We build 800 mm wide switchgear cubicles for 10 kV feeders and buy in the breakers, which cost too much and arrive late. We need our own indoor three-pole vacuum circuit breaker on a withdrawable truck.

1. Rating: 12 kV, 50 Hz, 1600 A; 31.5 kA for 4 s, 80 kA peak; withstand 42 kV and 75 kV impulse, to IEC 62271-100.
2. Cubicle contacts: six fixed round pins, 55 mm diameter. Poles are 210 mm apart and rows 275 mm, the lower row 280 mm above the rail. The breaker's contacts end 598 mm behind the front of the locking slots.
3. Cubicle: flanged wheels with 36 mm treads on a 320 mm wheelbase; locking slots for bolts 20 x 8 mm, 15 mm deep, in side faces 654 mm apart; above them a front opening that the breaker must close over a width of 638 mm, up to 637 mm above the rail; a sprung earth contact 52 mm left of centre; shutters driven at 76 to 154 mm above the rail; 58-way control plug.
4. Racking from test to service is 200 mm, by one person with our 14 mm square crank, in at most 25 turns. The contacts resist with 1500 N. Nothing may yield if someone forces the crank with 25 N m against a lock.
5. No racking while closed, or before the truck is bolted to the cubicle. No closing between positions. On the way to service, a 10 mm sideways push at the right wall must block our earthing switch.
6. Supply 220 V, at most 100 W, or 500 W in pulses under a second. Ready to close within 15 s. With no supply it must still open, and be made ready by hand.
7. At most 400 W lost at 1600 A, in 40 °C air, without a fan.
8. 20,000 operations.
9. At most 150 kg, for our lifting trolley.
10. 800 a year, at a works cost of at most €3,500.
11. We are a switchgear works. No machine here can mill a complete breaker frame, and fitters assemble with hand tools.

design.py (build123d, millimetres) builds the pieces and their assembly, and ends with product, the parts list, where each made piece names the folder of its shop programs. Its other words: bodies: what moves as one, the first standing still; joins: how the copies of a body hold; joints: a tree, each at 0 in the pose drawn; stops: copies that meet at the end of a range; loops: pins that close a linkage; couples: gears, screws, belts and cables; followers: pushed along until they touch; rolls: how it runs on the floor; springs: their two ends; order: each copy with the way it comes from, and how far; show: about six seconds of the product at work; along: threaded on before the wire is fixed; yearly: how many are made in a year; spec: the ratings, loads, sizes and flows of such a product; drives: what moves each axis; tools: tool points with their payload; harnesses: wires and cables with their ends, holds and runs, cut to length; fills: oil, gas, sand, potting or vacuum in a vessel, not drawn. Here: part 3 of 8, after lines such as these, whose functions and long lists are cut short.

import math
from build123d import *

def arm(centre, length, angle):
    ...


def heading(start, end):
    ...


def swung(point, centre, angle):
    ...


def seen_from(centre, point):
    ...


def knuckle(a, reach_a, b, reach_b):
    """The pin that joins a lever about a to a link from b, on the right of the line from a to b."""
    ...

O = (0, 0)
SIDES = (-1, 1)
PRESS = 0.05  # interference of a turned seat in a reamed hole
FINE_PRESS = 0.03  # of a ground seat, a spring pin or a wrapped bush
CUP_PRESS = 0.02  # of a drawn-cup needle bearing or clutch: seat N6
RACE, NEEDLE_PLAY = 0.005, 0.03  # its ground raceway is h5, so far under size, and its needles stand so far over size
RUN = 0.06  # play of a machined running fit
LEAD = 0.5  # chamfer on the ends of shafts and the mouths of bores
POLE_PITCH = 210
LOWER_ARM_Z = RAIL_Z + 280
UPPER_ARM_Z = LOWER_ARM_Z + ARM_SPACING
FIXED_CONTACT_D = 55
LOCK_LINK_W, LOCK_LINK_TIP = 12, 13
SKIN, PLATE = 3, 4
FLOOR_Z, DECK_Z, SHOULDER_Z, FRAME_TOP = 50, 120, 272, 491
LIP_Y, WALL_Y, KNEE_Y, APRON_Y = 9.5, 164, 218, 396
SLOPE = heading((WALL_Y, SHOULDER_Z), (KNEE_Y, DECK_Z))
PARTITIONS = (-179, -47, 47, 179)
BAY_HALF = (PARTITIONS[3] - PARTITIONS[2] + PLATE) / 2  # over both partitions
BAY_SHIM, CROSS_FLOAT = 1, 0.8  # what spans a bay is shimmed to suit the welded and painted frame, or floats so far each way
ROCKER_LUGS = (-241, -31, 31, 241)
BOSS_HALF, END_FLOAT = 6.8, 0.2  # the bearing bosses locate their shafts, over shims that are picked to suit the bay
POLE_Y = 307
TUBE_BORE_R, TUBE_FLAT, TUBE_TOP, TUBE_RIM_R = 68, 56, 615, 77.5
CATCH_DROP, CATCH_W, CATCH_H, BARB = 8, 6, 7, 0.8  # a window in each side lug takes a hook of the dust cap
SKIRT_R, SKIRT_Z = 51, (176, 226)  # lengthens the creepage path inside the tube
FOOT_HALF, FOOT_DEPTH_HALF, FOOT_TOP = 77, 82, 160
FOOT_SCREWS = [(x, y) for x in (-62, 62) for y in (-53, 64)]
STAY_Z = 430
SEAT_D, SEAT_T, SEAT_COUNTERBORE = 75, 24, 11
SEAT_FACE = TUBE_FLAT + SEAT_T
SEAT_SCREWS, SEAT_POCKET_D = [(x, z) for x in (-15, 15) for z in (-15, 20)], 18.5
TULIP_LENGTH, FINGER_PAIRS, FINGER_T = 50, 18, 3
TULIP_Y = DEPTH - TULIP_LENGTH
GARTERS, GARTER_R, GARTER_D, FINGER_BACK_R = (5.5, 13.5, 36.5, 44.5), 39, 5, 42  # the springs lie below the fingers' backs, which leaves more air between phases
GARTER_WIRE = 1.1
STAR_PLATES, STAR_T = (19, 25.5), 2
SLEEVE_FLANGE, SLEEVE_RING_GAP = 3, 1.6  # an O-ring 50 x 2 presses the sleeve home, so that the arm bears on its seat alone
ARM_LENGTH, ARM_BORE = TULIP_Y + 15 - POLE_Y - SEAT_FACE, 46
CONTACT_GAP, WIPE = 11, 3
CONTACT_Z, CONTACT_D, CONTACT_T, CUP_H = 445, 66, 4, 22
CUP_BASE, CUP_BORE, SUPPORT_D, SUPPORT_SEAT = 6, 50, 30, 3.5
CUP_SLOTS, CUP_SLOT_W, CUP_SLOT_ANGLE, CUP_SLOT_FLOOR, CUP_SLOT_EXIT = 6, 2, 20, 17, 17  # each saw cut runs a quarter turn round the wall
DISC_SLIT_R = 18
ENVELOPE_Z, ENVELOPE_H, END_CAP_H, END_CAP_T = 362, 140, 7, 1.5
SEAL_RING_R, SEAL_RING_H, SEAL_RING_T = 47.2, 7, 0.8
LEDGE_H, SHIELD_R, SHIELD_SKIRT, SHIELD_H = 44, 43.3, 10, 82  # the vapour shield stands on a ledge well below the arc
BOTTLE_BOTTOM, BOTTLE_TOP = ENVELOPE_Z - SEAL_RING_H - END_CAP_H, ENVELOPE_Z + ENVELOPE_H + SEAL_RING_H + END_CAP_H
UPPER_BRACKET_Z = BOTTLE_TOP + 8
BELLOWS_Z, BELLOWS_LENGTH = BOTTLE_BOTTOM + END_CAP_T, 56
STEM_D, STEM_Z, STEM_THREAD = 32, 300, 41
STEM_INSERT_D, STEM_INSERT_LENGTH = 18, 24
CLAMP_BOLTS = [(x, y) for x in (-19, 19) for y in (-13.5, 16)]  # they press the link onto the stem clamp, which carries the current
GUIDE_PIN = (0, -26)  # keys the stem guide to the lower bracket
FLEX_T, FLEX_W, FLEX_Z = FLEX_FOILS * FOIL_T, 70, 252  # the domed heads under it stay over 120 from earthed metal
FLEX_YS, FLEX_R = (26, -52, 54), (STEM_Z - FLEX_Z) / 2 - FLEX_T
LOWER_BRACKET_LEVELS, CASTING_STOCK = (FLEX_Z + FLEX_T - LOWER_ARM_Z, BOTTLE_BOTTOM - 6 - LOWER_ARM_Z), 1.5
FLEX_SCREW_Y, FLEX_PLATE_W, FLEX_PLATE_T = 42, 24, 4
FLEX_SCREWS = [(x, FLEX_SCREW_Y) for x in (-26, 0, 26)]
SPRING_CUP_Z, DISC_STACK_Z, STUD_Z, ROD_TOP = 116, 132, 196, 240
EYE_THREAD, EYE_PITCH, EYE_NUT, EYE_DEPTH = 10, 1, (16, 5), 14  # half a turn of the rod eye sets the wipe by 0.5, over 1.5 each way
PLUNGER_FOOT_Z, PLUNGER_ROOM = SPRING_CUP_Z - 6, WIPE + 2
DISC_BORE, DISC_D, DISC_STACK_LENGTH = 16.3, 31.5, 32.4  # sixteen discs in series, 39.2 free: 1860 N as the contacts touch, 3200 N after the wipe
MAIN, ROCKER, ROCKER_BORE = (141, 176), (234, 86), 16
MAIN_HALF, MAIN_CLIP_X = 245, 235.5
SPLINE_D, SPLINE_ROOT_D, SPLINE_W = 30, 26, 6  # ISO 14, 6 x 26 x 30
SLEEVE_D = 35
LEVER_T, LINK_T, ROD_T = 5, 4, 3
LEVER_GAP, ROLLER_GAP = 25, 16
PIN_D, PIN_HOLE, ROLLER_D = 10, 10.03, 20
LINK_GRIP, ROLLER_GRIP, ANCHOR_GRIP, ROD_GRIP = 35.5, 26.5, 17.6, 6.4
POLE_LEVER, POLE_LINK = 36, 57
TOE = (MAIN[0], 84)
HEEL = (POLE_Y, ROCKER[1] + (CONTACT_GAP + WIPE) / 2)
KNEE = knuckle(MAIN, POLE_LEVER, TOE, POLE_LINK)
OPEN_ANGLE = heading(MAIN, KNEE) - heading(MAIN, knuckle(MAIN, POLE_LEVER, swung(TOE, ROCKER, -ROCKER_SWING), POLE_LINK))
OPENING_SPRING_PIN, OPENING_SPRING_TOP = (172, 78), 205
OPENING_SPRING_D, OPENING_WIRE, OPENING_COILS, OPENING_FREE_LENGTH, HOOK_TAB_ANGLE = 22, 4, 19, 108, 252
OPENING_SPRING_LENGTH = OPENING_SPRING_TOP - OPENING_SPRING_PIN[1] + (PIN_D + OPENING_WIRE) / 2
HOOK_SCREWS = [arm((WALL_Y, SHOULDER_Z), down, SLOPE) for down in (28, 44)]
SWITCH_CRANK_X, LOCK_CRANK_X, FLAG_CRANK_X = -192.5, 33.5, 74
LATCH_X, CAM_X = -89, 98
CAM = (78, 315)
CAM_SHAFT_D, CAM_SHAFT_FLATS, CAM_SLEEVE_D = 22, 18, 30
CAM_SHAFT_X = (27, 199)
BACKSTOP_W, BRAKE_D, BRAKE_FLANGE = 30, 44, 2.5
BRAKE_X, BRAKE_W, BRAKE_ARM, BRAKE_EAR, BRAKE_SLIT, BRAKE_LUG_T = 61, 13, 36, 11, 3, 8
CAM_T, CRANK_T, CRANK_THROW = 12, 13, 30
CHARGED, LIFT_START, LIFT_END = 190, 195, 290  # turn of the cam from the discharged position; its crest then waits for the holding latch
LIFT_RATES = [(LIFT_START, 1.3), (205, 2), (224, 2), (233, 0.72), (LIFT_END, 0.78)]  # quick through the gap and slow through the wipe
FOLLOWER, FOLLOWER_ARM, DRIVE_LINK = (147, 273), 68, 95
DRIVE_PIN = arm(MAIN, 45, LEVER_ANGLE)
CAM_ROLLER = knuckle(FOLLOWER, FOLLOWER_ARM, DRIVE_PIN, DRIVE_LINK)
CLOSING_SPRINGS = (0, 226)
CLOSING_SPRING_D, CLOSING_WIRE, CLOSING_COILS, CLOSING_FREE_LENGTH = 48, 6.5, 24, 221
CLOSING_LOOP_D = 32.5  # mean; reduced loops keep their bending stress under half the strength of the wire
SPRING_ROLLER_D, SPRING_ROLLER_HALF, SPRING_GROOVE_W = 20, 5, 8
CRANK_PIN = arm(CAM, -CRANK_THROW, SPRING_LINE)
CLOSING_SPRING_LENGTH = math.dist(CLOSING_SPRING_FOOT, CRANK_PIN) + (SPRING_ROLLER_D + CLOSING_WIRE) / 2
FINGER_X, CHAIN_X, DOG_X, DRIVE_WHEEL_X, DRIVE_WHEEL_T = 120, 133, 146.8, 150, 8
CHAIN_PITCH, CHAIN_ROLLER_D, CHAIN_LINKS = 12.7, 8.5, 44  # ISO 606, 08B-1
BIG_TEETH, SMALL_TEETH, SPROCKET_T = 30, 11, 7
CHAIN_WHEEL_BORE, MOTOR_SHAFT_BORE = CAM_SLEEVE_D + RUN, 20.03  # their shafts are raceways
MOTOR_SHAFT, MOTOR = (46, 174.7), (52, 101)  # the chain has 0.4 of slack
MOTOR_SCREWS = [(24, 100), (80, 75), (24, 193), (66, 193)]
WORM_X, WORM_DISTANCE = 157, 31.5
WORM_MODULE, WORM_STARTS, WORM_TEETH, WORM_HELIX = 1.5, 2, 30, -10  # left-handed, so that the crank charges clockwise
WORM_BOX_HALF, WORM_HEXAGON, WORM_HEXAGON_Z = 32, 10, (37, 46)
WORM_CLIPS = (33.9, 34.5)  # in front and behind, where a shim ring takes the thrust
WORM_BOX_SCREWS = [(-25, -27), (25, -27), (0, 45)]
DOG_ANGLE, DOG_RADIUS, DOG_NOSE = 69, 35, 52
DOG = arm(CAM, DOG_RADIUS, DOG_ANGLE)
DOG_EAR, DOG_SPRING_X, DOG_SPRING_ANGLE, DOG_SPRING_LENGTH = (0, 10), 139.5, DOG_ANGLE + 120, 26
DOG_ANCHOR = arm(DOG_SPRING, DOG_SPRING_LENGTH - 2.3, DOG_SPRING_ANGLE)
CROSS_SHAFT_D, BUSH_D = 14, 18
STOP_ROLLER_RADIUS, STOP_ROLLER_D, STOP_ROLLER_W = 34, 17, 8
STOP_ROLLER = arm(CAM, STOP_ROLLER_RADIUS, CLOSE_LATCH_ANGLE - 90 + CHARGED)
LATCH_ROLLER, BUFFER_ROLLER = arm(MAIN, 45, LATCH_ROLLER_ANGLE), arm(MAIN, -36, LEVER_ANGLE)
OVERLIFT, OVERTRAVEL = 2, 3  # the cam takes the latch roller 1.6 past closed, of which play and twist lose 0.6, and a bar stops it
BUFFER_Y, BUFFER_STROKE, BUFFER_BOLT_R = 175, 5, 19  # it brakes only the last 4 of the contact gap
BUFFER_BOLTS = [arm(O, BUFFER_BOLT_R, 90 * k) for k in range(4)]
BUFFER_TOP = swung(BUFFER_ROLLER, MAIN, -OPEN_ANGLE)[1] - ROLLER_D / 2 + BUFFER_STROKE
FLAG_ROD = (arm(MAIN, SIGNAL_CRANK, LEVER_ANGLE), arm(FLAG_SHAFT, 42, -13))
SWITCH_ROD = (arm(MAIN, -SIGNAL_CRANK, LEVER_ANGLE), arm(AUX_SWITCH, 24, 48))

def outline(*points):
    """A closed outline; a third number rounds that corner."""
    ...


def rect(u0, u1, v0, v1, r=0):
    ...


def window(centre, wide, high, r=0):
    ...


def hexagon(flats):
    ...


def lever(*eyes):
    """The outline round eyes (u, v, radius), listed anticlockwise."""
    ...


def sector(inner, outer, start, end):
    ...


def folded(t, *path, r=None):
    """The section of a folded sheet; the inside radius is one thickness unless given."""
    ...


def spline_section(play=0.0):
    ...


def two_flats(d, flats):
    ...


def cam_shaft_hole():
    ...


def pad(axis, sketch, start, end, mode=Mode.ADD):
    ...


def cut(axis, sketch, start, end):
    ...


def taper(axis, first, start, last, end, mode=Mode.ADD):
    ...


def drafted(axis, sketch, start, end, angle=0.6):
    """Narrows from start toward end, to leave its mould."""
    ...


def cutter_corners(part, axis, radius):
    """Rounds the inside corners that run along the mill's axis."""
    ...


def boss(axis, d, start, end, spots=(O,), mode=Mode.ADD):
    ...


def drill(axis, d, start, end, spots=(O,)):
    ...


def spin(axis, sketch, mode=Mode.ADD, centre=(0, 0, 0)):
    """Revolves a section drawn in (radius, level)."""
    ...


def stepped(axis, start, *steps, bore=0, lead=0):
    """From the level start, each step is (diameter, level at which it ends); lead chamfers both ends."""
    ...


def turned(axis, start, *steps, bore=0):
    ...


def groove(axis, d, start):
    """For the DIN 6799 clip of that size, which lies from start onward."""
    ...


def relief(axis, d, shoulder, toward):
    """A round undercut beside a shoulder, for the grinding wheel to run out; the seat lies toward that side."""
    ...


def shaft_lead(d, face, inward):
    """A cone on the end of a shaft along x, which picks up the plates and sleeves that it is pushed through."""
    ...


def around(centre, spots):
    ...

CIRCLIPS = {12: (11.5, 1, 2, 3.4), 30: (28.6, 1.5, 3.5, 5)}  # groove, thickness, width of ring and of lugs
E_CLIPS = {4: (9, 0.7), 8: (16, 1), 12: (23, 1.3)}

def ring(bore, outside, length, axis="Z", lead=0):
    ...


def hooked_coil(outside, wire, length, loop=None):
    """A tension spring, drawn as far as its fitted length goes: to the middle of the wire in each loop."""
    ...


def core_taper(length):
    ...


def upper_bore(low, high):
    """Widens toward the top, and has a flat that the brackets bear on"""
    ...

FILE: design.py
def make_pole_tube():
    stay, arms = WALL_Y - POLE_Y, [(0, LOWER_ARM_Z), (0, UPPER_ARM_Z)]
    with BuildPart() as tube:
        spin("Z", outline((0, FOOT_TOP), (76, FOOT_TOP), (74, TUBE_TOP - 7), (TUBE_RIM_R, TUBE_TOP - 7, 1.5), (TUBE_RIM_R, TUBE_TOP, 1.5), (0, TUBE_TOP)))
        with BuildPart():
            spin("Z", outline((60, FOOT_TOP), (78.8, FOOT_TOP), (78.2, 284), (75, 293), (60, 293)))
            pad("Z", sector(50, 90, 14, 166), FOOT_TOP, 293, Mode.INTERSECT)
        for z in range(173, 234, 15):  # creepage ribs under the lower arm
            spin("Z", outline((0, z - 5), (64, z - 5), (75, z - 2, 2), (75, z + 2, 2), (64, z + 5), (0, z + 5)), centre=(0, 11, 0))
        pad("Z", window(O, 2 * FOOT_HALF - 5, 2 * FOOT_DEPTH_HALF - 5, 10), DECK_Z, FOOT_TOP)
        for z in range(DECK_Z, FOOT_TOP, 11):
            with BuildPart():
                pad("Z", window(O, 2 * FOOT_HALF, 2 * FOOT_DEPTH_HALF, 12), z, z + 7)
                fillet(edges().filter_by(Plane.XY), 2)
        cut("Y", outline((-44, DECK_Z), (44, DECK_Z), (41, DECK_Z + 3), (-41, DECK_Z + 3)), -FOOT_DEPTH_HALF, FOOT_DEPTH_HALF)
        with BuildPart():
            pad("Z", outline((-49, 45), (49, 45), (46, SEAT_FACE - 2, 5), (-46, SEAT_FACE - 2, 5)), 234, TUBE_TOP - 11)
            fillet(faces().sort_by(Axis.Z)[-1].edges().filter_by(lambda e: e.center().Y > 46), 3)
        boss("Y", 88, 60, SEAT_FACE, arms)
        taper("Y", window((0, STAY_Z - 2), 34, 32, 6), stay, window((0, STAY_Z + 16), 42, 74, 6), -66)
        for x in (-14, 14):  # stiffening ribs toward the frame
            pad("Z", outline((x - 4, -70), (x - 2, -80, 1.5), (x + 2, -80, 1.5), (x + 4, -70)), STAY_Z + 20, TUBE_TOP - 9)
        pad("X", rect(-7, 7, TUBE_TOP - 18, TUBE_TOP - 5, 2), -TUBE_RIM_R - 0.5, TUBE_RIM_R + 0.5)
        pad("Z", outline((-7, 70), (7, 70), (6, TUBE_RIM_R + 0.5, 1.5), (-6, TUBE_RIM_R + 0.5, 1.5)), TUBE_TOP - 12, TUBE_TOP - 2)  # rib over the upper arm
        cut("X", window((0, TUBE_TOP - CATCH_DROP - CATCH_H / 2), CATCH_W, CATCH_H, 0.8), -TUBE_RIM_R - 1, TUBE_RIM_R + 1)
        low, high = SKIRT_Z
        add(upper_bore(high, TUBE_TOP), mode=Mode.SUBTRACT)
        spin("Z", outline((0, DECK_Z), (TUBE_BORE_R + core_taper(high - DECK_Z), DECK_Z), (TUBE_BORE_R, high), (0, high)), Mode.SUBTRACT)
        spin("Z", outline((SKIRT_R + 1, low, 1.4), (SKIRT_R + 4, low, 1.4), (SKIRT_R + 5.5, high - 6, 5), (TUBE_BORE_R + 0.5, high - 6, 5), (TUBE_BORE_R + 0.5, high - 14), (TUBE_BORE_R + 2, high - 14), (TUBE_BORE_R + 2, high), (SKIRT_R, high, 4)))
        for _, z in arms:
            spin("Y", seat_section(0), Mode.SUBTRACT, (0, TUBE_FLAT, z))
        for x, y in FOOT_SCREWS:
            spin("Z", insert_section(), Mode.SUBTRACT, (x, y, DECK_Z))
        spin("Y", insert_section(), Mode.SUBTRACT, (0, stay, STAY_Z))
    return tube.part


def insert_section():
    """A groove keys the insert in the resin."""
    return outline((0, 0), (9, 0), (9, 11), (7.5, 11), (7.5, 17), (9, 17), (9, 28), (0, 28))


def round_waist(r, middle, depth):
    """Keys a live insert in the resin, with no edge for the field to crowd on."""
    return (r, middle - 3 * depth, 6), (r - depth, middle, 6), (r, middle + 3 * depth, 6)


def seat_section(inner):
    r = SEAT_D / 2
    return outline((inner, 0), (r, 0), *round_waist(r, 8, 2), (r, SEAT_T), (inner, SEAT_T))


def make_tube_insert():
    with BuildPart() as insert:
        spin("Z", insert_section())
        drill("Z", 10, 0, 20)
    return insert.part


def make_terminal_seat():
    with BuildPart() as seat:
        spin("Y", seat_section(8))
        drill("Y", 9, 0, SEAT_T, SEAT_SCREWS)
        drill("Y", SEAT_POCKET_D, SEAT_T - SEAT_COUNTERBORE, SEAT_T, SEAT_SCREWS)
    return seat.part


def make_dust_cap():
    """Stands on four feet, with the pole's vents between them and a baffle ring inside; four legs centre it, and two hooks hold it."""
    leg, catch = TUBE_BORE_R - 0.3, -CATCH_DROP - 0.3
    with BuildPart() as cap:
        spin("Z", outline((0, 7.5), (53, 7.5, 0.7), (53.2, -2), (54.4, -2), (54.6, 7.5, 0.7), (TUBE_RIM_R, 7.5), (TUBE_RIM_R, 10.5, 1.5), (TUBE_RIM_R - 3.5, 10.5), (TUBE_RIM_R - 4, 10), (0, 10)))
        for angle in range(45, 360, 90):
            drafted("Z", sector(TUBE_RIM_R - 3.3, TUBE_RIM_R - 1.5, angle - 16, angle + 16), 7.5, 0)
            loft([Pos(0, 0, z) * sector(leg - 1.5 - draft, leg + draft, angle - 10 - draft, angle + 10 + draft) for z, draft in ((7.5, 0.15), (-3, 0), (-8, -0.3))], ruled=True)
        for s in SIDES:
            drafted("Z", window((s * (leg - 0.8), 0), 2, CATCH_W + 2), 7.5, catch - 5)
            taper("Z", window((s * TUBE_BORE_R, 0), 2 * BARB, CATCH_W - 1.6), catch, window((s * (leg - 0.4), 0), 0.4, CATCH_W - 2), catch - 4)
        fillet([edge for wire in cap.faces().sort_by_distance((TUBE_BORE_R, 0, 7))[0].inner_wires() if len(wire.edges()) > 2 for edge in wire.edges()], 0.7)
    return cap.part


def make_contact_arm():
    r, end, step = FIXED_CONTACT_D / 2, ARM_LENGTH, SLEEVE_FLANGE + SLEEVE_RING_GAP
    with BuildPart() as contact_arm:
        spin("Y", outline((8.5, 0), (25, 0), (25, step), (r, step), (r, end - 15), (r - 1, end - 12), (r - 1, end - 4), (r, end - 2), (r - 1, end), (ARM_BORE / 2, end), (ARM_BORE / 2, 15), (8.5, 15)))
    return contact_arm.part


def make_arm_sleeve():
    end = TULIP_Y - POLE_Y - SEAT_FACE - 2
    with BuildPart() as sleeve:
        spin("Y", outline((25.2, 0), (43.5, 0), (43.2, 14, 1), (42, 15), (39.5, end, 1), (37, end), (35.5, SLEEVE_FLANGE, 2), (25.2, SLEEVE_FLANGE)))
    return sleeve.part


def make_tulip_finger():
    """Drawn in (y, radius). The humps close to 53 and are spread by the fixed contact 55."""
    hump, end = FIXED_CONTACT_D / 2 - 1, TULIP_LENGTH
    with BuildPart() as finger:
        pad("X", outline((0, 32, 2), (4, hump, 3), (10, hump, 3), (15, 31), (end - 22, 31), (end - 17, hump, 3), (end - 6, hump, 3), (end, 34, 2), (end, FINGER_BACK_R, 1), (0, FINGER_BACK_R, 1)), -FINGER_T / 2, FINGER_T / 2)
        for y in GARTERS:
            cut("X", lever((y, GARTER_R, GARTER_D / 2), (y, FINGER_BACK_R + 1, GARTER_D / 2)), -FINGER_T, FINGER_T)
        for y in STAR_PLATES:
            cut("X", rect(y - 0.2, y + STAR_T + 0.2, 28, 33.5), -FINGER_T, FINGER_T)
    return finger.part


def make_star_plate():
    with BuildPart() as star:
        with BuildSketch(Plane.XZ):
            Circle(41)
            Circle(29, mode=Mode.SUBTRACT)
            with PolarLocations(38.4, FINGER_PAIRS, start_angle=90):
                Rectangle(10, 2 * FINGER_T + 0.4, mode=Mode.SUBTRACT)
        extrude(amount=-STAR_T)
    return star.part


def garter_spring():
    """Close wound and hooked end to end. Stretched from a ring of 65, each of the front pair pulls with 57 N, which presses each finger on its pin with 20 N; each of the rear pair pulls with 49 N, which gives 17 N on the arm."""
    with BuildPart() as garter:
        with BuildSketch(Plane.XZ):
            with Locations((GARTER_R, 0)):
                Circle(GARTER_D / 2)
                Circle(GARTER_D / 2 - GARTER_WIRE, mode=Mode.SUBTRACT)
        revolve(axis=Axis.Z, revolution_arc=359)
    return garter.part


def bracket_plan(front, radius):
    return outline((-44, front, radius), (44, front, radius), (44, 38, 5), (28, TUBE_FLAT + 4), (-28, TUBE_FLAT + 4), (-44, 38, 5))


def upper_bracket_casting():
    top = UPPER_ARM_Z - UPPER_BRACKET_Z + 35
    with BuildPart() as casting:
        drafted("Z", bracket_plan(-44, 20), -CASTING_STOCK, top, 2)
        cut("X", outline((-50, 21), (-24, 21, 3), (-14, top + 1), (-50, top + 1)), -50, 50)
        with BuildPart(mode=Mode.SUBTRACT):  # leaves two ribs, which also cool
            drafted("Z", rect(-37, 37, -50, 38, 8), top, 18, 2)
            fillet(edges().group_by(Axis.Z)[0], 2)
    return casting.part


def make_upper_bracket():
    seat = UPPER_ARM_Z - UPPER_BRACKET_Z
    with BuildPart() as bracket:
        add(upper_bracket_casting())
        cut("Z", window(O, 130, 130), -CASTING_STOCK, 0)
        cut("Y", window(O, 100, 160), TUBE_FLAT, TUBE_BORE_R)
        drill("Z", 17, 0, 18)
        drill("Y", 8, 34, TUBE_FLAT, around((0, seat), SEAT_SCREWS))
    return bracket.part


def lower_bracket_casting():
    foot, top = LOWER_BRACKET_LEVELS
    with BuildPart() as casting:
        drafted("Z", bracket_plan(-44, 30), top + CASTING_STOCK, foot - CASTING_STOCK, 2)
        cut("X", outline((-50, top - 12), (-50, foot - 2), (31, foot - 2), (28, top - 12, 5)), -50, 50)
        spin("Z", outline((0, top - 12), (20.5, top - 12), (20, top + CASTING_STOCK), (0, top + CASTING_STOCK)), Mode.SUBTRACT)
    return casting.part


def make_lower_bracket():
    foot, top = LOWER_BRACKET_LEVELS
    with BuildPart() as bracket:
        add(lower_bracket_casting())
        pad("X", rect(-50, TUBE_FLAT, foot, top), -50, 50, Mode.INTERSECT)
        drill("Z", 44, top - 13, top)
        drill("Z", 3, top - 13, top, [GUIDE_PIN])
        drill("Y", 8, 26, TUBE_FLAT, SEAT_SCREWS)
        drill("Z", 8, foot, foot + 19, FLEX_SCREWS)
    return bracket.part


def make_envelope():
    with BuildPart() as ceramic:
        spin("Z", outline((44, 0), (50, 0), (50, ENVELOPE_H), (44, ENVELOPE_H), (44, LEDGE_H), (39, LEDGE_H), (39, LEDGE_H - 6), (44, LEDGE_H - 11)))
    return ceramic.part


def make_end_cap():
    rim = END_CAP_H - END_CAP_T
    with BuildPart() as cap:
        spin("Z", folded(END_CAP_T, (19.05, 0), (37, 0), (41, rim), (47, rim), r=3))
    return cap.part


def make_seal_ring():
    """Shrinks as the alumina does, and stands on the metallised face with its thin edge only"""
    with BuildPart() as seal:
        spin("Z", folded(SEAL_RING_T, (42, 0), (SEAL_RING_R, 0), (SEAL_RING_R, SEAL_RING_H), r=1.3))
    return seal.part


def make_vapour_shield():
    with BuildPart() as shield:
        spin("Z", folded(1, (38.4, -SHIELD_SKIRT), (38.4, 0), (SHIELD_R, 0), (SHIELD_R, SHIELD_H - 10), (38, SHIELD_H), (34, SHIELD_H), r=1))
    return shield.part


def getter():
    """Takes up the gas that the metal gives off in service"""
    return ring(56, 68, 0.4)


def make_bellows():
    return ring(40, 56, BELLOWS_LENGTH)


def make_bellows_shield():
    with BuildPart() as cup:
        spin("Z", folded(1, (STEM_D / 2 + 0.05, 0), (30.5, 0), (30.5, -20), r=2))
    return cup.part


def make_fixed_stem():
    cup = CONTACT_Z + CONTACT_T + CUP_H - BOTTLE_TOP
    with BuildPart() as stem:
        turned("Z", cup - 6, (23.9, cup), (38, 0), (60, 8))
        drill("Z", 16, 8 - STEM_THREAD - 2.5, 8)
    return stem.part


def make_moving_stem():
    shoulder, cup = BELLOWS_Z + BELLOWS_LENGTH + 1 - STEM_Z, CONTACT_Z - CONTACT_T - CUP_H - STEM_Z
    with BuildPart() as stem:
        turned("Z", 0, (STEM_D, shoulder), (38, cup), (23.9, cup + 6))
        for s in SIDES:  # flats that keep the bellows from being twisted
            cut("Z", rect(s * 15, s * 20, -10, 10), 0, 88)
        drill("Z", STEM_INSERT_D, 0, STEM_INSERT_LENGTH)
    return stem.part


def make_stem_insert():
    """Brazed into the stem, which leaves the furnace too soft for a thread"""
    return ring(12, STEM_INSERT_D - 0.1, STEM_INSERT_LENGTH)


def contact_cup_blank():
    seat = SUPPORT_D / 2 + 0.05
    with BuildPart() as cup:
        spin("Z", outline((12, 0), (CONTACT_D / 2, 0, 3), (CONTACT_D / 2, CUP_H), (CUP_BORE / 2, CUP_H), (CUP_BORE / 2, CUP_BASE), (seat, CUP_BASE), (seat, SUPPORT_SEAT), (12, SUPPORT_SEAT)))
    return cup.part


def make_contact_cup():
    """Its slanted slots overlap and lead all the current round the axis, which gives the axial field"""
    with BuildPart() as cup:
        add(contact_cup_blank())
        with BuildPart(mode=Mode.PRIVATE) as slot:
            pad("X", Pos(CUP_SLOT_EXIT, CUP_H) * Rot(0, 0, CUP_SLOT_ANGLE) * window(O, 2 * CONTACT_D, CUP_SLOT_W), CUP_SLOT_FLOOR, CONTACT_D / 2 + 1)
        with PolarLocations(0, CUP_SLOTS):
            add(slot.part, mode=Mode.SUBTRACT)
    return cup.part


def make_contact_support():
    """Carries the contact force past the soft, slotted wall, and takes little current"""
    with BuildPart() as support:
        add(ring(SUPPORT_D - 4, SUPPORT_D, CUP_H - SUPPORT_SEAT))
        drill("X", 3, 0, SUPPORT_D, [(0, 8)])  # vent
    return support.part


def make_contact_disc():
    """Its slits break the eddy currents that would weaken the field"""
    with BuildPart() as disc:
        spin("Z", outline((0, -CONTACT_T), (CONTACT_D / 2, -CONTACT_T), (CONTACT_D / 2, 0, 2), (0, 0)))
        with BuildSketch():
            with PolarLocations(CONTACT_D / 2, CUP_SLOTS, start_angle=36):
                SlotOverall(CONTACT_D - 2 * DISC_SLIT_R, CUP_SLOT_W)
        extrude(amount=-CONTACT_T, mode=Mode.SUBTRACT)
    return disc.part


def make_stem_guide():
    """Lies between end cap and bracket with room to grow outward when it is hot"""
    with BuildPart() as guide:
        turned("Z", -16, (43.8, -6), (60, 0), (37.9, 24))
        drill("Z", 3, -6, 0, [GUIDE_PIN])
        cut("Z", two_flats(STEM_D + 0.3, 30.2), -16, 24)
    return guide.part


def make_stem_clamp():
    with BuildPart() as clamp:
        pad("Z", rect(-25, 25, -33, 26, 5), 0, 24)
        cut("Z", two_flats(STEM_D, 30), 0, 24)
        cut("Z", rect(-1, 1, -33, 0), 0, 24)
        drill("X", 9, 0, 25, [(-23, 12)])
        drill("X", 8, -25, 0, [(-23, 12)])
        drill("Z", 6, 0, 13, CLAMP_BOLTS)
    return clamp.part


def make_flexible_link():
    """A stack of copper foils, press welded at its ends; they slide on each other in the bight"""
    high, (moving_end, bight, fixed_end) = STEM_Z - FLEX_Z, FLEX_YS
    with BuildPart() as link:
        pad("X", folded(FLEX_T, (moving_end, high), (bight, high), (bight, 0), (fixed_end, 0), r=FLEX_R), -FLEX_W / 2, FLEX_W / 2)
        drill("Z", 13, high - FLEX_T, high)
        drill("Z", 6.6, high - FLEX_T, high, CLAMP_BOLTS)
        drill("Z", 18, 0, FLEX_T)
        drill("Z", 9, 0, FLEX_T, FLEX_SCREWS)
    return link.part


def make_pressure_plate():
    """Spreads the screws' force over the whole width of the link's fixed end"""
    with BuildPart() as plate:
        pad("Z", window((0, FLEX_SCREW_Y), FLEX_W + 1, FLEX_PLATE_W, 6), -FLEX_PLATE_T, 0)
        drill("Z", 9, -FLEX_PLATE_T, 0, FLEX_SCREWS)
    return plate.part


def spring_cup_section():
    return outline((0, 0), (24, 0), (24, 30), (22.5, 30), (22.5, 38), (24, 38), (24, 56, 6), (0, 56))


def stud_head_section():
    length = ROD_TOP - STUD_Z
    return outline((0, 0), (12, 0, 6), *round_waist(12, length / 2, 3), (12, length), (0, length))


def make_drive_rod():
    top = ROD_TOP - SPRING_CUP_Z
    sheds = [point for z in (70, 84, 98) for point in ((21, z - 4, 2), (40, z - 2.5, 2), (40, z + 2.5, 2), (21, z + 4, 2))]
    with BuildPart() as rod:
        spin("Z", outline((0, 12), (31, 12, 2), (31, 58, 6), (21, 62, 1), *sheds, (21, top, 3), (0, top)))
        spin("Z", spring_cup_section(), Mode.SUBTRACT)
        spin("Z", stud_head_section(), Mode.SUBTRACT, (0, 0, STUD_Z - SPRING_CUP_Z))
    return rod.part


def make_spring_cup():
    seat = DISC_STACK_Z + DISC_STACK_LENGTH - SPRING_CUP_Z
    with BuildPart() as cup:
        spin("Z", spring_cup_section())
        drill("Z", 40.4, 0, seat)
        drill("Z", 17, seat, seat + PLUNGER_ROOM)
        drill("Z", 42, 0, 11)
    return cup.part


def make_cup_nut():
    with BuildPart() as gland:
        stepped("Z", -5, (48, 0), (39.7, 2.3), (42, 8), bore=22, lead=1)
        for s in SIDES:
            cut("Z", rect(s * 23, s * 25, -10, 10), -5, 0)
    return gland.part


def make_rod_stud():
    with BuildPart() as stud:
        spin("Z", stud_head_section())
        boss("Z", 12, ROD_TOP - STUD_Z, STEM_Z + 22 - STUD_Z)
        chamfer(stud.edges().sort_by(Axis.Z)[-1], 1)
    return stud.part


def make_rod_plunger():
    collar, seat = SPRING_CUP_Z + 8 + WIPE - PLUNGER_FOOT_Z, DISC_STACK_Z - PLUNGER_FOOT_Z
    with BuildPart() as plunger:
        turned("Z", 0, (22 - RUN, collar), (38, seat), (DISC_BORE - 0.3, seat + DISC_STACK_LENGTH + WIPE - 0.6))
        drill("Z", EYE_THREAD, 0, EYE_DEPTH + 5)
    return plunger.part


def make_rod_eye():
    """Sets its pole's wipe and contact force. With the contacts open, its pin and lock nut lie behind the window in the apron"""
    with BuildPart() as eye:
        turned("Z", -12, (22 - RUN, 8.5), (EYE_THREAD - 1.6, 11), (EYE_THREAD, PLUNGER_FOOT_Z + EYE_DEPTH - HEEL[1]))
        drill("X", PIN_HOLE, -11, 11)
    return eye.part


def eye_nut():
    """ISO 8675."""
    flats, high = EYE_NUT
    with BuildPart() as thin_nut:
        pad("Z", hexagon(flats), 0, high)
        drill("Z", EYE_THREAD, 0, high)
    return thin_nut.part


# Main shaft and pole linkage. Levers are drawn about their shaft, as they stand with the contacts closed.


def make_main_shaft():
    end = POLE_PITCH + LEVER_GAP / 2 + LEVER_T + 8
    with BuildPart() as shaft:
        pad("X", spline_section(), -MAIN_HALF, MAIN_HALF)
        for s in SIDES:
            spin("X", rect(14.3, 16, s * end, s * (end + 1.6)), Mode.SUBTRACT)  # DIN 471, 30 x 1.5
            shaft_lead(SPLINE_D, s * MAIN_HALF, -s)
    return shaft.part


def main_sleeve(length, under=RUN):
    return ring(SPLINE_D + 0.1, SLEEVE_D - under, length, "X", LEAD)


def make_end_sleeve():
    """The outer two are faced at assembly to suit the stack of levers."""
    return main_sleeve(8)


def make_roller_gap_sleeve():
    return main_sleeve(ROLLER_GAP)


def make_lever_gap_sleeve():
    return main_sleeve(LEVER_GAP)


TWIN_HALF, POLE_TWIN_HALF = ROLLER_GAP / 2 + LEVER_T, LEVER_GAP / 2 + LEVER_T
JOURNALS = [(SWITCH_CRANK_X + ROD_T, LATCH_X - TWIN_HALF), (LATCH_X + TWIN_HALF, -POLE_TWIN_HALF), (LOCK_CRANK_X + ROD_T, FLAG_CRANK_X), (CAM_X + TWIN_HALF, POLE_PITCH - POLE_TWIN_HALF)]


def make_journal_a():
    return main_sleeve(JOURNALS[0][1] - JOURNALS[0][0], RACE)


def make_journal_b():
    return main_sleeve(JOURNALS[1][1] - JOURNALS[1][0], RACE)


def make_journal_c():
    start, end = JOURNALS[2]
    shoulder = PARTITIONS[2] - BOSS_HALF - END_FLOAT - start
    with BuildPart() as sleeve:
        turned("X", 0, (46, shoulder), (SLEEVE_D - RACE, end - start), bore=SPLINE_D + 0.1)
        relief("X", SLEEVE_D, shoulder, 1)
    return sleeve.part


def make_journal_d():
    start, end = JOURNALS[3]
    shoulder = PARTITIONS[3] + BOSS_HALF + END_FLOAT - start
    with BuildPart() as sleeve:
        turned("X", 0, (SLEEVE_D - RACE, shoulder), (46, end - start), bore=SPLINE_D + 0.1)
        relief("X", SLEEVE_D, shoulder, -1)
    return sleeve.part

def splined_lever(*pins, thick=LEVER_T, pin_d=PIN_HOLE):
    eyes = [seen_from(MAIN, pin) for pin in pins]
    with BuildPart() as plate:
        for eye in eyes:
            pad("X", lever((0, 0, 22), (*eye, round(pin_d) + 1)), 0, thick)
        cut("X", spline_section(0.1), 0, thick)
        drill("X", pin_d, 0, thick, eyes)
    return plate.part


def make_pole_lever():
    return splined_lever(KNEE)


def make_drive_lever():
    return splined_lever(DRIVE_PIN)


def make_latch_lever():
    return splined_lever(LATCH_ROLLER, BUFFER_ROLLER)


def make_signal_crank():
    return splined_lever(FLAG_ROD[0], thick=ROD_T, pin_d=5)


def flat_link(length, half, thick, pin_d):
    with BuildPart() as link:
        pad("X", lever((0, 0, half), (length, 0, half)), 0, thick)
        drill("X", pin_d, 0, thick, [O, (length, 0)])
    return link.part


def make_pole_link():
    return flat_link(POLE_LINK, 11, LINK_T, PIN_HOLE)


def make_drive_link():
    return flat_link(DRIVE_LINK, 10, LINK_T, PIN_HOLE)


def make_flag_rod():
    return flat_link(math.dist(*FLAG_ROD), 5, ROD_T, 5)


def make_switch_rod():
    return flat_link(math.dist(*SWITCH_ROD), 5, ROD_T, 5)


def make_lock_link():
    """Goes down into the cam bar as the breaker closes: no racking while closed."""
    tip, half = LOCK_LINK_TIP - FLAG_ROD[0][1], LOCK_LINK_W / 2
    with BuildPart() as link:
        pad("X", outline((-half, tip, 2), (half, tip, 2), (half, 7, 5), (-half, 7, 5)), 0, ROD_T)
        drill("X", 5, 0, ROD_T)
    return link.part


def make_link_spacer():
    return ring(PIN_HOLE, 16, 16, "X")


def clevis_pin(d, grip, clip, head=2, ground=False):
    with BuildPart() as pin:
        turned("X", -head, (1.2 * d + 1, 0), (d - (RACE if ground else RUN), grip + 0.2 * d + 1))
        groove("X", clip, grip)
        if ground:
            relief("X", d, 0, 1)
    return pin.part


def make_link_pin():
    return clevis_pin(PIN_D, LINK_GRIP, 8, ground=True)


def make_roller_pin():
    return clevis_pin(PIN_D, ROLLER_GRIP, 8, ground=True)


def make_anchor_pin():
    return clevis_pin(PIN_D, ANCHOR_GRIP, 8)


def make_rod_pin():
    return clevis_pin(5, ROD_GRIP, 4)


def make_lift_pin():
    """Carries the lock link; its long head lifts the closed lock plate as the breaker opens."""
    return clevis_pin(5, ROD_GRIP, 4, head=8)


def make_roller():
    return ring(14 - CUP_PRESS, ROLLER_D, ROLLER_GAP - 0.4, "X", LEAD)


def make_rocker_plate():
    """The slot at its heel carries the contact force, and is hardened."""
    toe, heel, hook = (seen_from(ROCKER, pin) for pin in (TOE, HEEL, OPENING_SPRING_PIN))
    with BuildPart() as plate:
        pad("X", lever((*toe, 11), (*hook, 10), (0, 0, 19), (*heel, 12)), 0, LEVER_T)
        boss("X", 38, 0, LEVER_T)
        drill("X", 22, 0, LEVER_T)
        drill("X", PIN_HOLE, 0, LEVER_T, [toe, hook])
        cut("X", lever((heel[0] - 1, heel[1], PIN_HOLE / 2), (heel[0] + 1, heel[1], PIN_HOLE / 2)), 0, LEVER_T)
    return plate.part


def make_rocker_hub():
    half = ROCKER_LUGS[2] - PLATE / 2 - 0.25
    with BuildPart() as hub:
        turned("X", -half, (21, -POLE_TWIN_HALF), (22 + PRESS, -LEVER_GAP / 2), (28, LEVER_GAP / 2), (22 + PRESS, POLE_TWIN_HALF), (21, half), bore=ROCKER_BORE)
    return hub.part


ROCKER_CLIPS = (ROCKER_LUGS[0] - 3.5, ROCKER_LUGS[-1] + 2.2)


def make_rocker_shaft():
    with BuildPart() as shaft:
        turned("X", ROCKER_LUGS[0] - 7, (ROCKER_BORE - RUN, ROCKER_LUGS[-1] + 7))
        for x in ROCKER_CLIPS:
            groove("X", 12, x)
    return shaft.part


def make_opening_spring():
    """It pulls with 610 N as drawn, and holds its pole open against the vacuum with 330 N."""
    return hooked_coil(OPENING_SPRING_D, OPENING_WIRE, OPENING_SPRING_LENGTH)


def make_spring_hook():
    """Lies on the inside of the sloping wall; drawn about the eye in its tab."""
    top = (OPENING_SPRING_PIN[0], OPENING_SPRING_TOP)
    screws = [seen_from(top, arm(spot, SKIN, SLOPE - 90)) for spot in HOOK_SCREWS]
    eye = arm(O, PLATE / 2, HOOK_TAB_ANGLE + 90)
    heel = Axis((*screws[0], 0), (*arm(O, 1, SLOPE), 0)).intersect(Axis((*eye, 0), (*arm(O, 1, HOOK_TAB_ANGLE), 0)))
    with BuildPart() as hook:
        pad("X", folded(PLATE, arm(eye, 8, HOOK_TAB_ANGLE), (heel.X, heel.Y), arm(screws[0], -9, SLOPE)), -9.5, 9.5)
        with Locations(Rot(HOOK_TAB_ANGLE, 0, 0)):
            Cylinder(3.25, PLATE + 1, mode=Mode.SUBTRACT)
        with Locations(*(Location((0, *spot), (SLOPE, 0, 0)) for spot in screws)):
            Hole(3.3, PLATE + 1)
    return hook.part


def buffer_body():
    with BuildPart() as body:
        stepped("Z", 0, (47, 5), (32, 85))
        drill("Z", 5, 0, 5, BUFFER_BOLTS)
        drill("Z", 14.1, BUFFER_TOP - FLOOR_Z - SKIN - 55 - BUFFER_STROKE, 85)
    return body.part


def buffer_rod():
    with BuildPart() as rod:
        spin("Z", outline((0, -55), (7, -55), (7, 0, 1), (0, 0)))
    return rod.part


# Closing drive


def make_cam_shaft():
    with BuildPart() as shaft:
        pad("X", two_flats(CAM_SHAFT_D, CAM_SHAFT_FLATS), 0, CAM_SHAFT_X[1] - CAM_SHAFT_X[0])
        drill("Y", 4, -11, 11, [(CRANK_T / 2, 0), (CAM_SHAFT_X[1] - CAM_SHAFT_X[0] - CRANK_T / 2, 0)])
        for face, inward in ((0, 1), (CAM_SHAFT_X[1] - CAM_SHAFT_X[0], -1)):
            shaft_lead(CAM_SHAFT_D, face, inward)
    return shaft.part


def cam_sleeve(length, under=RUN):
    return ring(CAM_SHAFT_D + 0.1, CAM_SLEEVE_D - under, length, "X", LEAD)


def make_cam_journal():
    """The backstop grips it, so it sits on the shaft's flats."""
    length = CAM_X - CAM_T / 2 - CAM_SHAFT_X[0] - CRANK_T
    with BuildPart() as sleeve:
        turned("X", 0, (CAM_SLEEVE_D - RACE, length))
        cut("X", cam_shaft_hole(), 0, length)
    return sleeve.part


def make_backstop_sleeve():
    with BuildPart() as sleeve:
        turned("Z", 0, (49, BRAKE_FLANGE), (BRAKE_D - RUN, BACKSTOP_W), bore=37 - CUP_PRESS)
    return sleeve.part


def make_brake_collar():
    """A band whose lower ear stands on the lug. The spring is on the ear that the sleeve drags open, so it cannot lock itself"""
    with BuildPart() as collar:
        boss("X", BRAKE_D + 6, -BRAKE_W / 2, BRAKE_W / 2)
        pad("X", rect(0, BRAKE_ARM + 9, -BRAKE_EAR, BRAKE_EAR, 1), -BRAKE_W / 2, BRAKE_W / 2)
        cutter_corners(collar, Axis.X, 5.2)
        drill("X", BRAKE_D - RUN, -BRAKE_W, BRAKE_W)
        cut("X", rect(0, 2 * BRAKE_ARM, -BRAKE_SLIT / 2, BRAKE_SLIT / 2), -BRAKE_W, BRAKE_W)
        drill("Z", 8.4, -BRAKE_EAR, BRAKE_EAR, [(0, BRAKE_ARM)])
    return collar.part


def make_cam_spacer():
    return cam_sleeve(FINGER_X - CAM_X - CAM_T / 2)


def make_wheel_journal():
    return cam_sleeve(DRIVE_WHEEL_X - FINGER_X - 2, RACE)


def cam_lift(turn):
    """The lift rate summed up to that turn; it changes evenly between its listed points."""
    total = LIFT_RATES[0][1] * min(turn - LIFT_START, 0) + LIFT_RATES[-1][1] * max(turn - LIFT_END, 0)
    for (start, first), (end, last) in zip(LIFT_RATES, LIFT_RATES[1:]):
        run = min(max(turn - start, 0), end - start)
        total += run * (first + (last - first) * run / (end - start) / 2)
    return total


def still_open(turn):
    """The angle that the main shaft lacks to be closed."""
    return OPEN_ANGLE - (OPEN_ANGLE + OVERLIFT) * cam_lift(turn) / cam_lift(LIFT_END)


def roller_on_cam(turn):
    """The roller's centre as the cam sees it."""
    return swung(seen_from(CAM, knuckle(FOLLOWER, FOLLOWER_ARM, swung(DRIVE_PIN, MAIN, -still_open(turn)), DRIVE_LINK)), O, turn)


LIFT_TURNS = [LIFT_START + (LIFT_END - LIFT_START) * k / 20 for k in range(21)]


def make_cam():
    flank = [arm(roller_on_cam(a), ROLLER_D / 2 + 0.05, heading(roller_on_cam(a - 1), roller_on_cam(a + 1)) + 90) for a in LIFT_TURNS]
    base, crest = (math.hypot(*roller_on_cam(a)) - ROLLER_D / 2 - 0.05 for a in (LIFT_START, LIFT_END))
    flank = [arm(O, base, heading(O, flank[0]) - 2), *flank[1:-1], arm(O, crest, heading(O, flank[-1]))]
    drop = -11
    tip, root = (drop, -math.sqrt(crest**2 - drop**2)), (drop, -math.sqrt(base**2 - drop**2))
    with BuildPart() as cam:
        with BuildSketch(Plane.YZ) as profile:
            with BuildLine():
                Spline(*flank)
                RadiusArc(flank[-1], tip, -crest)
                Line(tip, root)
                ThreePointArc(root, (base, 0), flank[0])
            make_face()
            fillet([profile.vertices().sort_by_distance(nook)[0] for nook in (root, flank[0])], 5.2)
        extrude(amount=CAM_T / 2, both=True)
        cut("X", cam_shaft_hole(), -CAM_T, CAM_T)
    return cam.part


def make_spring_crank():
    pin = seen_from(CAM, CRANK_PIN)
    with BuildPart() as crank:
        pad("X", lever((0, 0, 19), (*pin, 13)), 0, CRANK_T)
        cut("X", cam_shaft_hole(), 0, CRANK_T)
        drill("X", 14, 0, CRANK_T, [pin])
        drill("Y", 4, -22, 22, [(CRANK_T / 2, 0)])
    return crank.part


def make_crank_pin():
    shoulder, end = (CAM_SHAFT_X[0] - CLOSING_SPRINGS[0] + s * (SPRING_ROLLER_HALF + END_FLOAT) for s in SIDES)
    with BuildPart() as pin:
        stepped("Z", -CRANK_T, (14 + FINE_PRESS, 0), (18, shoulder), (12 - RUN, end), (6.2, end + 2), (8, end + 10), lead=0.8)
        relief("Z", 14 + FINE_PRESS, 0, -1)
    return pin.part


def make_spring_roller():
    seat, half = SPRING_ROLLER_D / 2, SPRING_ROLLER_HALF
    with BuildPart() as roller:
        turned("Z", -half, (SPRING_ROLLER_D + 5, half), bore=14)
        Torus(seat + SPRING_GROOVE_W / 2, SPRING_GROOVE_W / 2, mode=Mode.SUBTRACT)
    return roller.part


def make_closing_spring():
    """Wound with 100 N of initial tension, it pulls with 330 N as drawn and 950 N charged; the pair stores 77 J."""
    return hooked_coil(CLOSING_SPRING_D, CLOSING_WIRE, CLOSING_SPRING_LENGTH, CLOSING_LOOP_D)


def make_flag_finger():
    with BuildPart() as finger:
        pad("X", lever((0, 0, 17), (*arm(O, 51, CHARGED + 78), 5)), 0, 2)
        cut("X", cam_shaft_hole(), 0, 2)
    return finger.part


def make_drive_wheel():
    with BuildPart() as wheel:
        boss("X", 86, 0, DRIVE_WHEEL_T)
        cut("X", cam_shaft_hole(), 0, DRIVE_WHEEL_T)
        drill("X", 8, 0, DRIVE_WHEEL_T, [seen_from(CAM, DOG), seen_from(CAM, STOP_ROLLER)])
        drill("X", 4, 0, DRIVE_WHEEL_T, [seen_from(CAM, DOG_ANCHOR)])
    return wheel.part


def wheel_stud(carried, under):
    neck = carried + 2 * END_FLOAT
    with BuildPart() as stud:
        turned("Z", -DRIVE_WHEEL_T, (8 + FINE_PRESS, 0), (9 - under, neck), (12, neck + 2))
        for d, shoulder in ((8 + FINE_PRESS, 0), (9 - under, neck)):
            relief("Z", d, shoulder, -1)
    return stud.part


def make_wheel_stud():
    return wheel_stud(6, RUN)


def make_roller_stud():
    return wheel_stud(STOP_ROLLER_W, RACE)


def make_stop_roller():
    return ring(13 - CUP_PRESS, STOP_ROLLER_D, STOP_ROLLER_W, "X", 0.3)


def make_drive_dog():
    """The chain wheel's tooth pushes its nose; the release bar presses its tail at the end of the charge"""
    nose = [seen_from((DOG_RADIUS, 0), arm(O, r, DOG_NOSE - back)) for r, back in ((25, 0), (21, 0), (19.3, 6))]
    ear = (DOG_EAR[0] + 3.5, DOG_EAR[1] + 3, 3)
    with BuildPart() as dog:
        pad("X", outline((-8, 0, 4), (-4, -12, 6), (-4, -25, 1.5), (-1, -27, 1.5), (10, -19.5, 4), (7.5, -4, 4), (7, 4, 4), ear, *nose), 0, 6)
        drill("X", 9, 0, 6)
        drill("X", 3, 0, 6, [DOG_EAR])
    return dog.part


def make_dog_spring():  # pulls; free length 20
    return hooked_coil(5.5, 0.6, DOG_SPRING_LENGTH)


def make_release_bar():
    with BuildPart() as bar:
        boss("X", 8, DOG_X - 3 - PARTITIONS[3] + PLATE / 2, 0)
        drill("X", 4, -10, 0)
    return bar.part


def pitch_radius(teeth):
    return CHAIN_PITCH / 2 / math.sin(math.pi / teeth)


def chain_rollers():
    """The chain's pins, from where it runs off the chain wheel, against its travel."""
    big, small = pitch_radius(BIG_TEETH), pitch_radius(SMALL_TEETH)
    lean = math.degrees(math.asin((big - small) / math.dist(CAM, MOTOR_SHAFT)))
    start, wrap = heading(MOTOR_SHAFT, CAM) - 90 - lean, 180 + 2 * lean
    on_big, on_small = wrap / 360 * BIG_TEETH, (1 - wrap / 360) * SMALL_TEETH
    free = (CHAIN_LINKS - on_big - on_small) / 2
    step = math.dist(CAM, MOTOR_SHAFT) * math.cos(math.radians(lean)) / free
    pins = []
    for k in range(CHAIN_LINKS):
        if k <= on_big:
            pins.append(arm(CAM, big, start + 360 * k / BIG_TEETH))
        elif k <= on_big + free:
            pins.append(arm(arm(CAM, big, start + wrap), (k - on_big) * step, start + wrap + 90))
        elif k <= CHAIN_LINKS - free:
            pins.append(arm(MOTOR_SHAFT, small, start + wrap + 360 * (k - on_big - free) / SMALL_TEETH))
        else:
            pins.append(arm(arm(CAM, big, start), (CHAIN_LINKS - k) * step, start - 90))
    return pins


def chain():
    pins = [seen_from(CAM, pin) for pin in chain_rollers()]
    with BuildPart() as loop:
        boss("X", CHAIN_ROLLER_D, -4, 4, pins)
        boss("X", 4.4, -8.3, 8.3, pins)
        for first, inside in ((0, 4), (1, 5.7)):
            with BuildSketch(Plane.YZ.offset(inside), Plane.YZ.offset(-inside - 1.5)):
                for a, b in list(zip(pins, pins[1:] + pins[:1]))[first::2]:
                    add(lever((*a, 5.5), (*b, 5.5)))
            extrude(amount=1.5)
    return loop.part


def tooth_gap(teeth, centre):
    radius, seat = pitch_radius(teeth), CHAIN_ROLLER_D / 2 + 0.15
    angle = heading(centre, min(chain_rollers(), key=lambda pin: abs(math.dist(pin, centre) - radius)))
    return lever((*arm(O, radius, angle), seat), (*arm(O, radius + 6, angle), seat + 2.6))


def sprocket_teeth(teeth, centre):
    with BuildSketch() as sketch:
        Circle(pitch_radius(teeth) + 2.2)
        with PolarLocations(0, teeth):
            add(tooth_gap(teeth, centre), mode=Mode.SUBTRACT)
    return sketch.sketch


def make_chain_wheel():
    tooth = DOG_ANGLE + DOG_NOSE + 0.3
    with BuildPart() as wheel:
        boss("X", 38, FINGER_X + 2.2 - CHAIN_X, DRIVE_WHEEL_X - 0.2 - CHAIN_X)
        pad("X", outline(arm(O, 16, tooth), arm(O, 24.5, tooth), arm(O, 24.5, tooth + 14), arm(O, 18, tooth + 55)), SPROCKET_T / 2, DRIVE_WHEEL_X - 0.2 - CHAIN_X)  # drives the dog
        cutter_corners(wheel, Axis.X, 1.6)
        pad("X", sprocket_teeth(BIG_TEETH, CAM), -SPROCKET_T / 2, SPROCKET_T / 2)
        drill("X", CHAIN_WHEEL_BORE, -20, 20)
    return wheel.part


def make_motor_sprocket():
    with BuildPart() as sprocket:
        pad("X", sprocket_teeth(SMALL_TEETH, MOTOR_SHAFT), -SPROCKET_T / 2, SPROCKET_T / 2)
        boss("X", 30, -17, 0)
        drill("X", MOTOR_SHAFT_BORE, -17, SPROCKET_T)
        drill("Y", 5, -15, 15, [(-12, 0)])
    return sprocket.part


def gear_motor():
    """Drawn about its output shaft, from its mounting face."""
    motor = seen_from(MOTOR_SHAFT, MOTOR)
    with BuildPart() as case:
        pad("X", rect(-32, 30, -32, 28, 6), 0, 42)
        pad("X", rect(-32, 44, -114, -30, 6), 0, 29)
        spin("X", outline((0, 29), (34, 29), (34, 34), (36, 34), (36, 112), (35.5, 112), (35.5, 113), (36, 113), (36, 124, 4), (0, 124)), centre=(0, *motor))
        cut("X", rect(-40, 50, -120, 34) - rect(-31.5, 29.5, -32, 27.5, 6) - rect(-31.5, 43.5, -113.5, -30.5, 6), 12, 12.6)  # the seam of its lid
        cut("X", Pos(*motor) * sector(34.5, 37, 155, 190), 111, 113.5)  # vent
        pad("X", Pos(-22, 20) * hexagon(8), 42, 47)
        drill("X", 20.1, 22, 42)
        drill("X", 6, 0, 12, [seen_from(MOTOR_SHAFT, spot) for spot in MOTOR_SCREWS])
    return case.part


def motor_shaft():
    face = PARTITIONS[2] + PLATE / 2
    with BuildPart() as shaft:
        boss("X", 20 - RACE, 22.2, 124)
        drill("Y", 5, -10, 10, [(CHAIN_X - 12 - face, 0)])
    return shaft.part


def make_worm_box():
    half, face = WORM_BOX_HALF, PARTITIONS[3] - PLATE / 2 - WORM_X
    with BuildPart() as box:
        pad("X", rect(-half, half, -33.5, 51.5, 3), -15, face)
        drill("X", 52, -8.2, face)
        drill("X", MOTOR_SHAFT_BORE, -15, 0)
        drill("Y", 22, -half, half, [(0, WORM_DISTANCE)])
        drill("X", 6, face - 12, face, WORM_BOX_SCREWS)
    return box.part


WORM_PITCH = math.pi * WORM_MODULE / math.cos(math.radians(WORM_HELIX))
WORM_WHEEL_R = WORM_PITCH * WORM_TEETH / 2 / math.pi


def make_worm():
    """Along z; the hand crank goes on the hexagon at its top."""
    lead, mid = WORM_PITCH * WORM_STARTS, WORM_DISTANCE - WORM_WHEEL_R
    root, crest = mid - 1.25 * WORM_MODULE, mid + WORM_MODULE

    def flank(r):
        return 360 / lead * (WORM_PITCH / 4 - 0.1 - (r - mid) * math.tan(math.radians(20)))

    radii = [root + (crest - root) * k / 6 for k in range(7)]
    with BuildPart() as worm:
        with BuildSketch(Plane.XY.offset(-1.5 * lead), mode=Mode.PRIVATE) as section:
            with BuildLine():
                for start in (0, 180):
                    CenterArc(O, crest, start - flank(crest), 2 * flank(crest))
                    CenterArc(O, root, start + flank(root), 180 - 2 * flank(root))
                    for s in SIDES:
                        Spline(*(arm(O, r, start + s * flank(r)) for r in radii))
            make_face()
        half_turn = Solid.extrude_linear_with_rotation(section.sketch.face(), (0, 0, -1.5 * lead), (0, 0, lead / 2), -180)
        with Locations(*((0, 0, k * lead / 2) for k in range(6))):
            add(half_turn)
        stepped("Z", -WORM_CLIPS[1] - 3.5, (12 - RUN, -17.5), (13, -1.5 * lead))
        stepped("Z", 1.5 * lead, (13, 17.5), (12 - RUN, WORM_HEXAGON_Z[1]))
        for s, clip in zip(SIDES, WORM_CLIPS):
            spin("Z", rect(CIRCLIPS[12][0] / 2, 7, -s * clip, -s * (clip + 1.1)), Mode.SUBTRACT)
        cut("Z", window(O, 20, 20) - hexagon(WORM_HEXAGON), *WORM_HEXAGON_Z)
    return worm.part


def make_worm_bush():
    with BuildPart() as bush:
        turned("Z", -14, (22 + PRESS, 0), (27, 1.5), bore=12)
    return bush.part


def make_worm_wheel():
    mid, wide = WORM_WHEEL_R, 12
    pressure = math.atan(math.tan(math.radians(20)) / math.cos(math.radians(WORM_HELIX)))
    base, root, crest = mid * math.cos(pressure), mid - 1.25 * WORM_MODULE, mid + WORM_MODULE
    twist = math.degrees(wide * math.tan(math.radians(WORM_HELIX)) / mid)

    def flank(r):
        roll = math.acos(min(base / r, 1))
        return math.degrees((WORM_PITCH / 4 - 0.08) / mid + math.tan(pressure) - pressure - math.tan(roll) + roll)

    with BuildPart() as wheel:
        with BuildSketch(Plane.YZ.offset(-wide / 2), mode=Mode.PRIVATE) as section:
            with BuildLine():
                for k in range(WORM_TEETH):
                    tooth = 90 - twist / 2 + 360 * k / WORM_TEETH
                    CenterArc(O, crest, tooth - flank(crest), 2 * flank(crest))
                    CenterArc(O, root, tooth + flank(root), 360 / WORM_TEETH - 2 * flank(root))
                    for s in SIDES:
                        ThreePointArc(*(arm(O, r, tooth + s * flank(r)) for r in (root, mid, crest)))
            make_face()
        add(Solid.extrude_linear_with_rotation(section.sketch.face(), (-wide / 2, 0, 0), (wide, 0, 0), twist))
        boss("X", 36, -8, PARTITIONS[3] - PLATE / 2 - WORM_X - 0.2)
        drill("X", 26 - CUP_PRESS, -8, 20)
    return wheel.part


def make_follower_plate():
    roller = seen_from(FOLLOWER, CAM_ROLLER)
    with BuildPart() as plate:
        pad("X", lever((0, 0, 13), (*roller, 11)), 0, LEVER_T)
        drill("X", 18, 0, LEVER_T)
        drill("X", PIN_HOLE, 0, LEVER_T, [roller])
    return plate.part


def make_follower_hub():
    with BuildPart() as hub:
        turned("X", -TWIN_HALF, (18 + PRESS, -ROLLER_GAP / 2), (24, ROLLER_GAP / 2), (18 + PRESS, TWIN_HALF), bore=CROSS_SHAFT_D + 0.1)
        drill("Y", 4, -12, 12)
    return hub.part


# Latches and releases. The cross shafts are drawn about the middle of their bay.

CROSS_CLIPS = (-BAY_HALF - 2 - CROSS_FLOAT - E_CLIPS[12][1], BAY_HALF + 2 + CROSS_FLOAT)
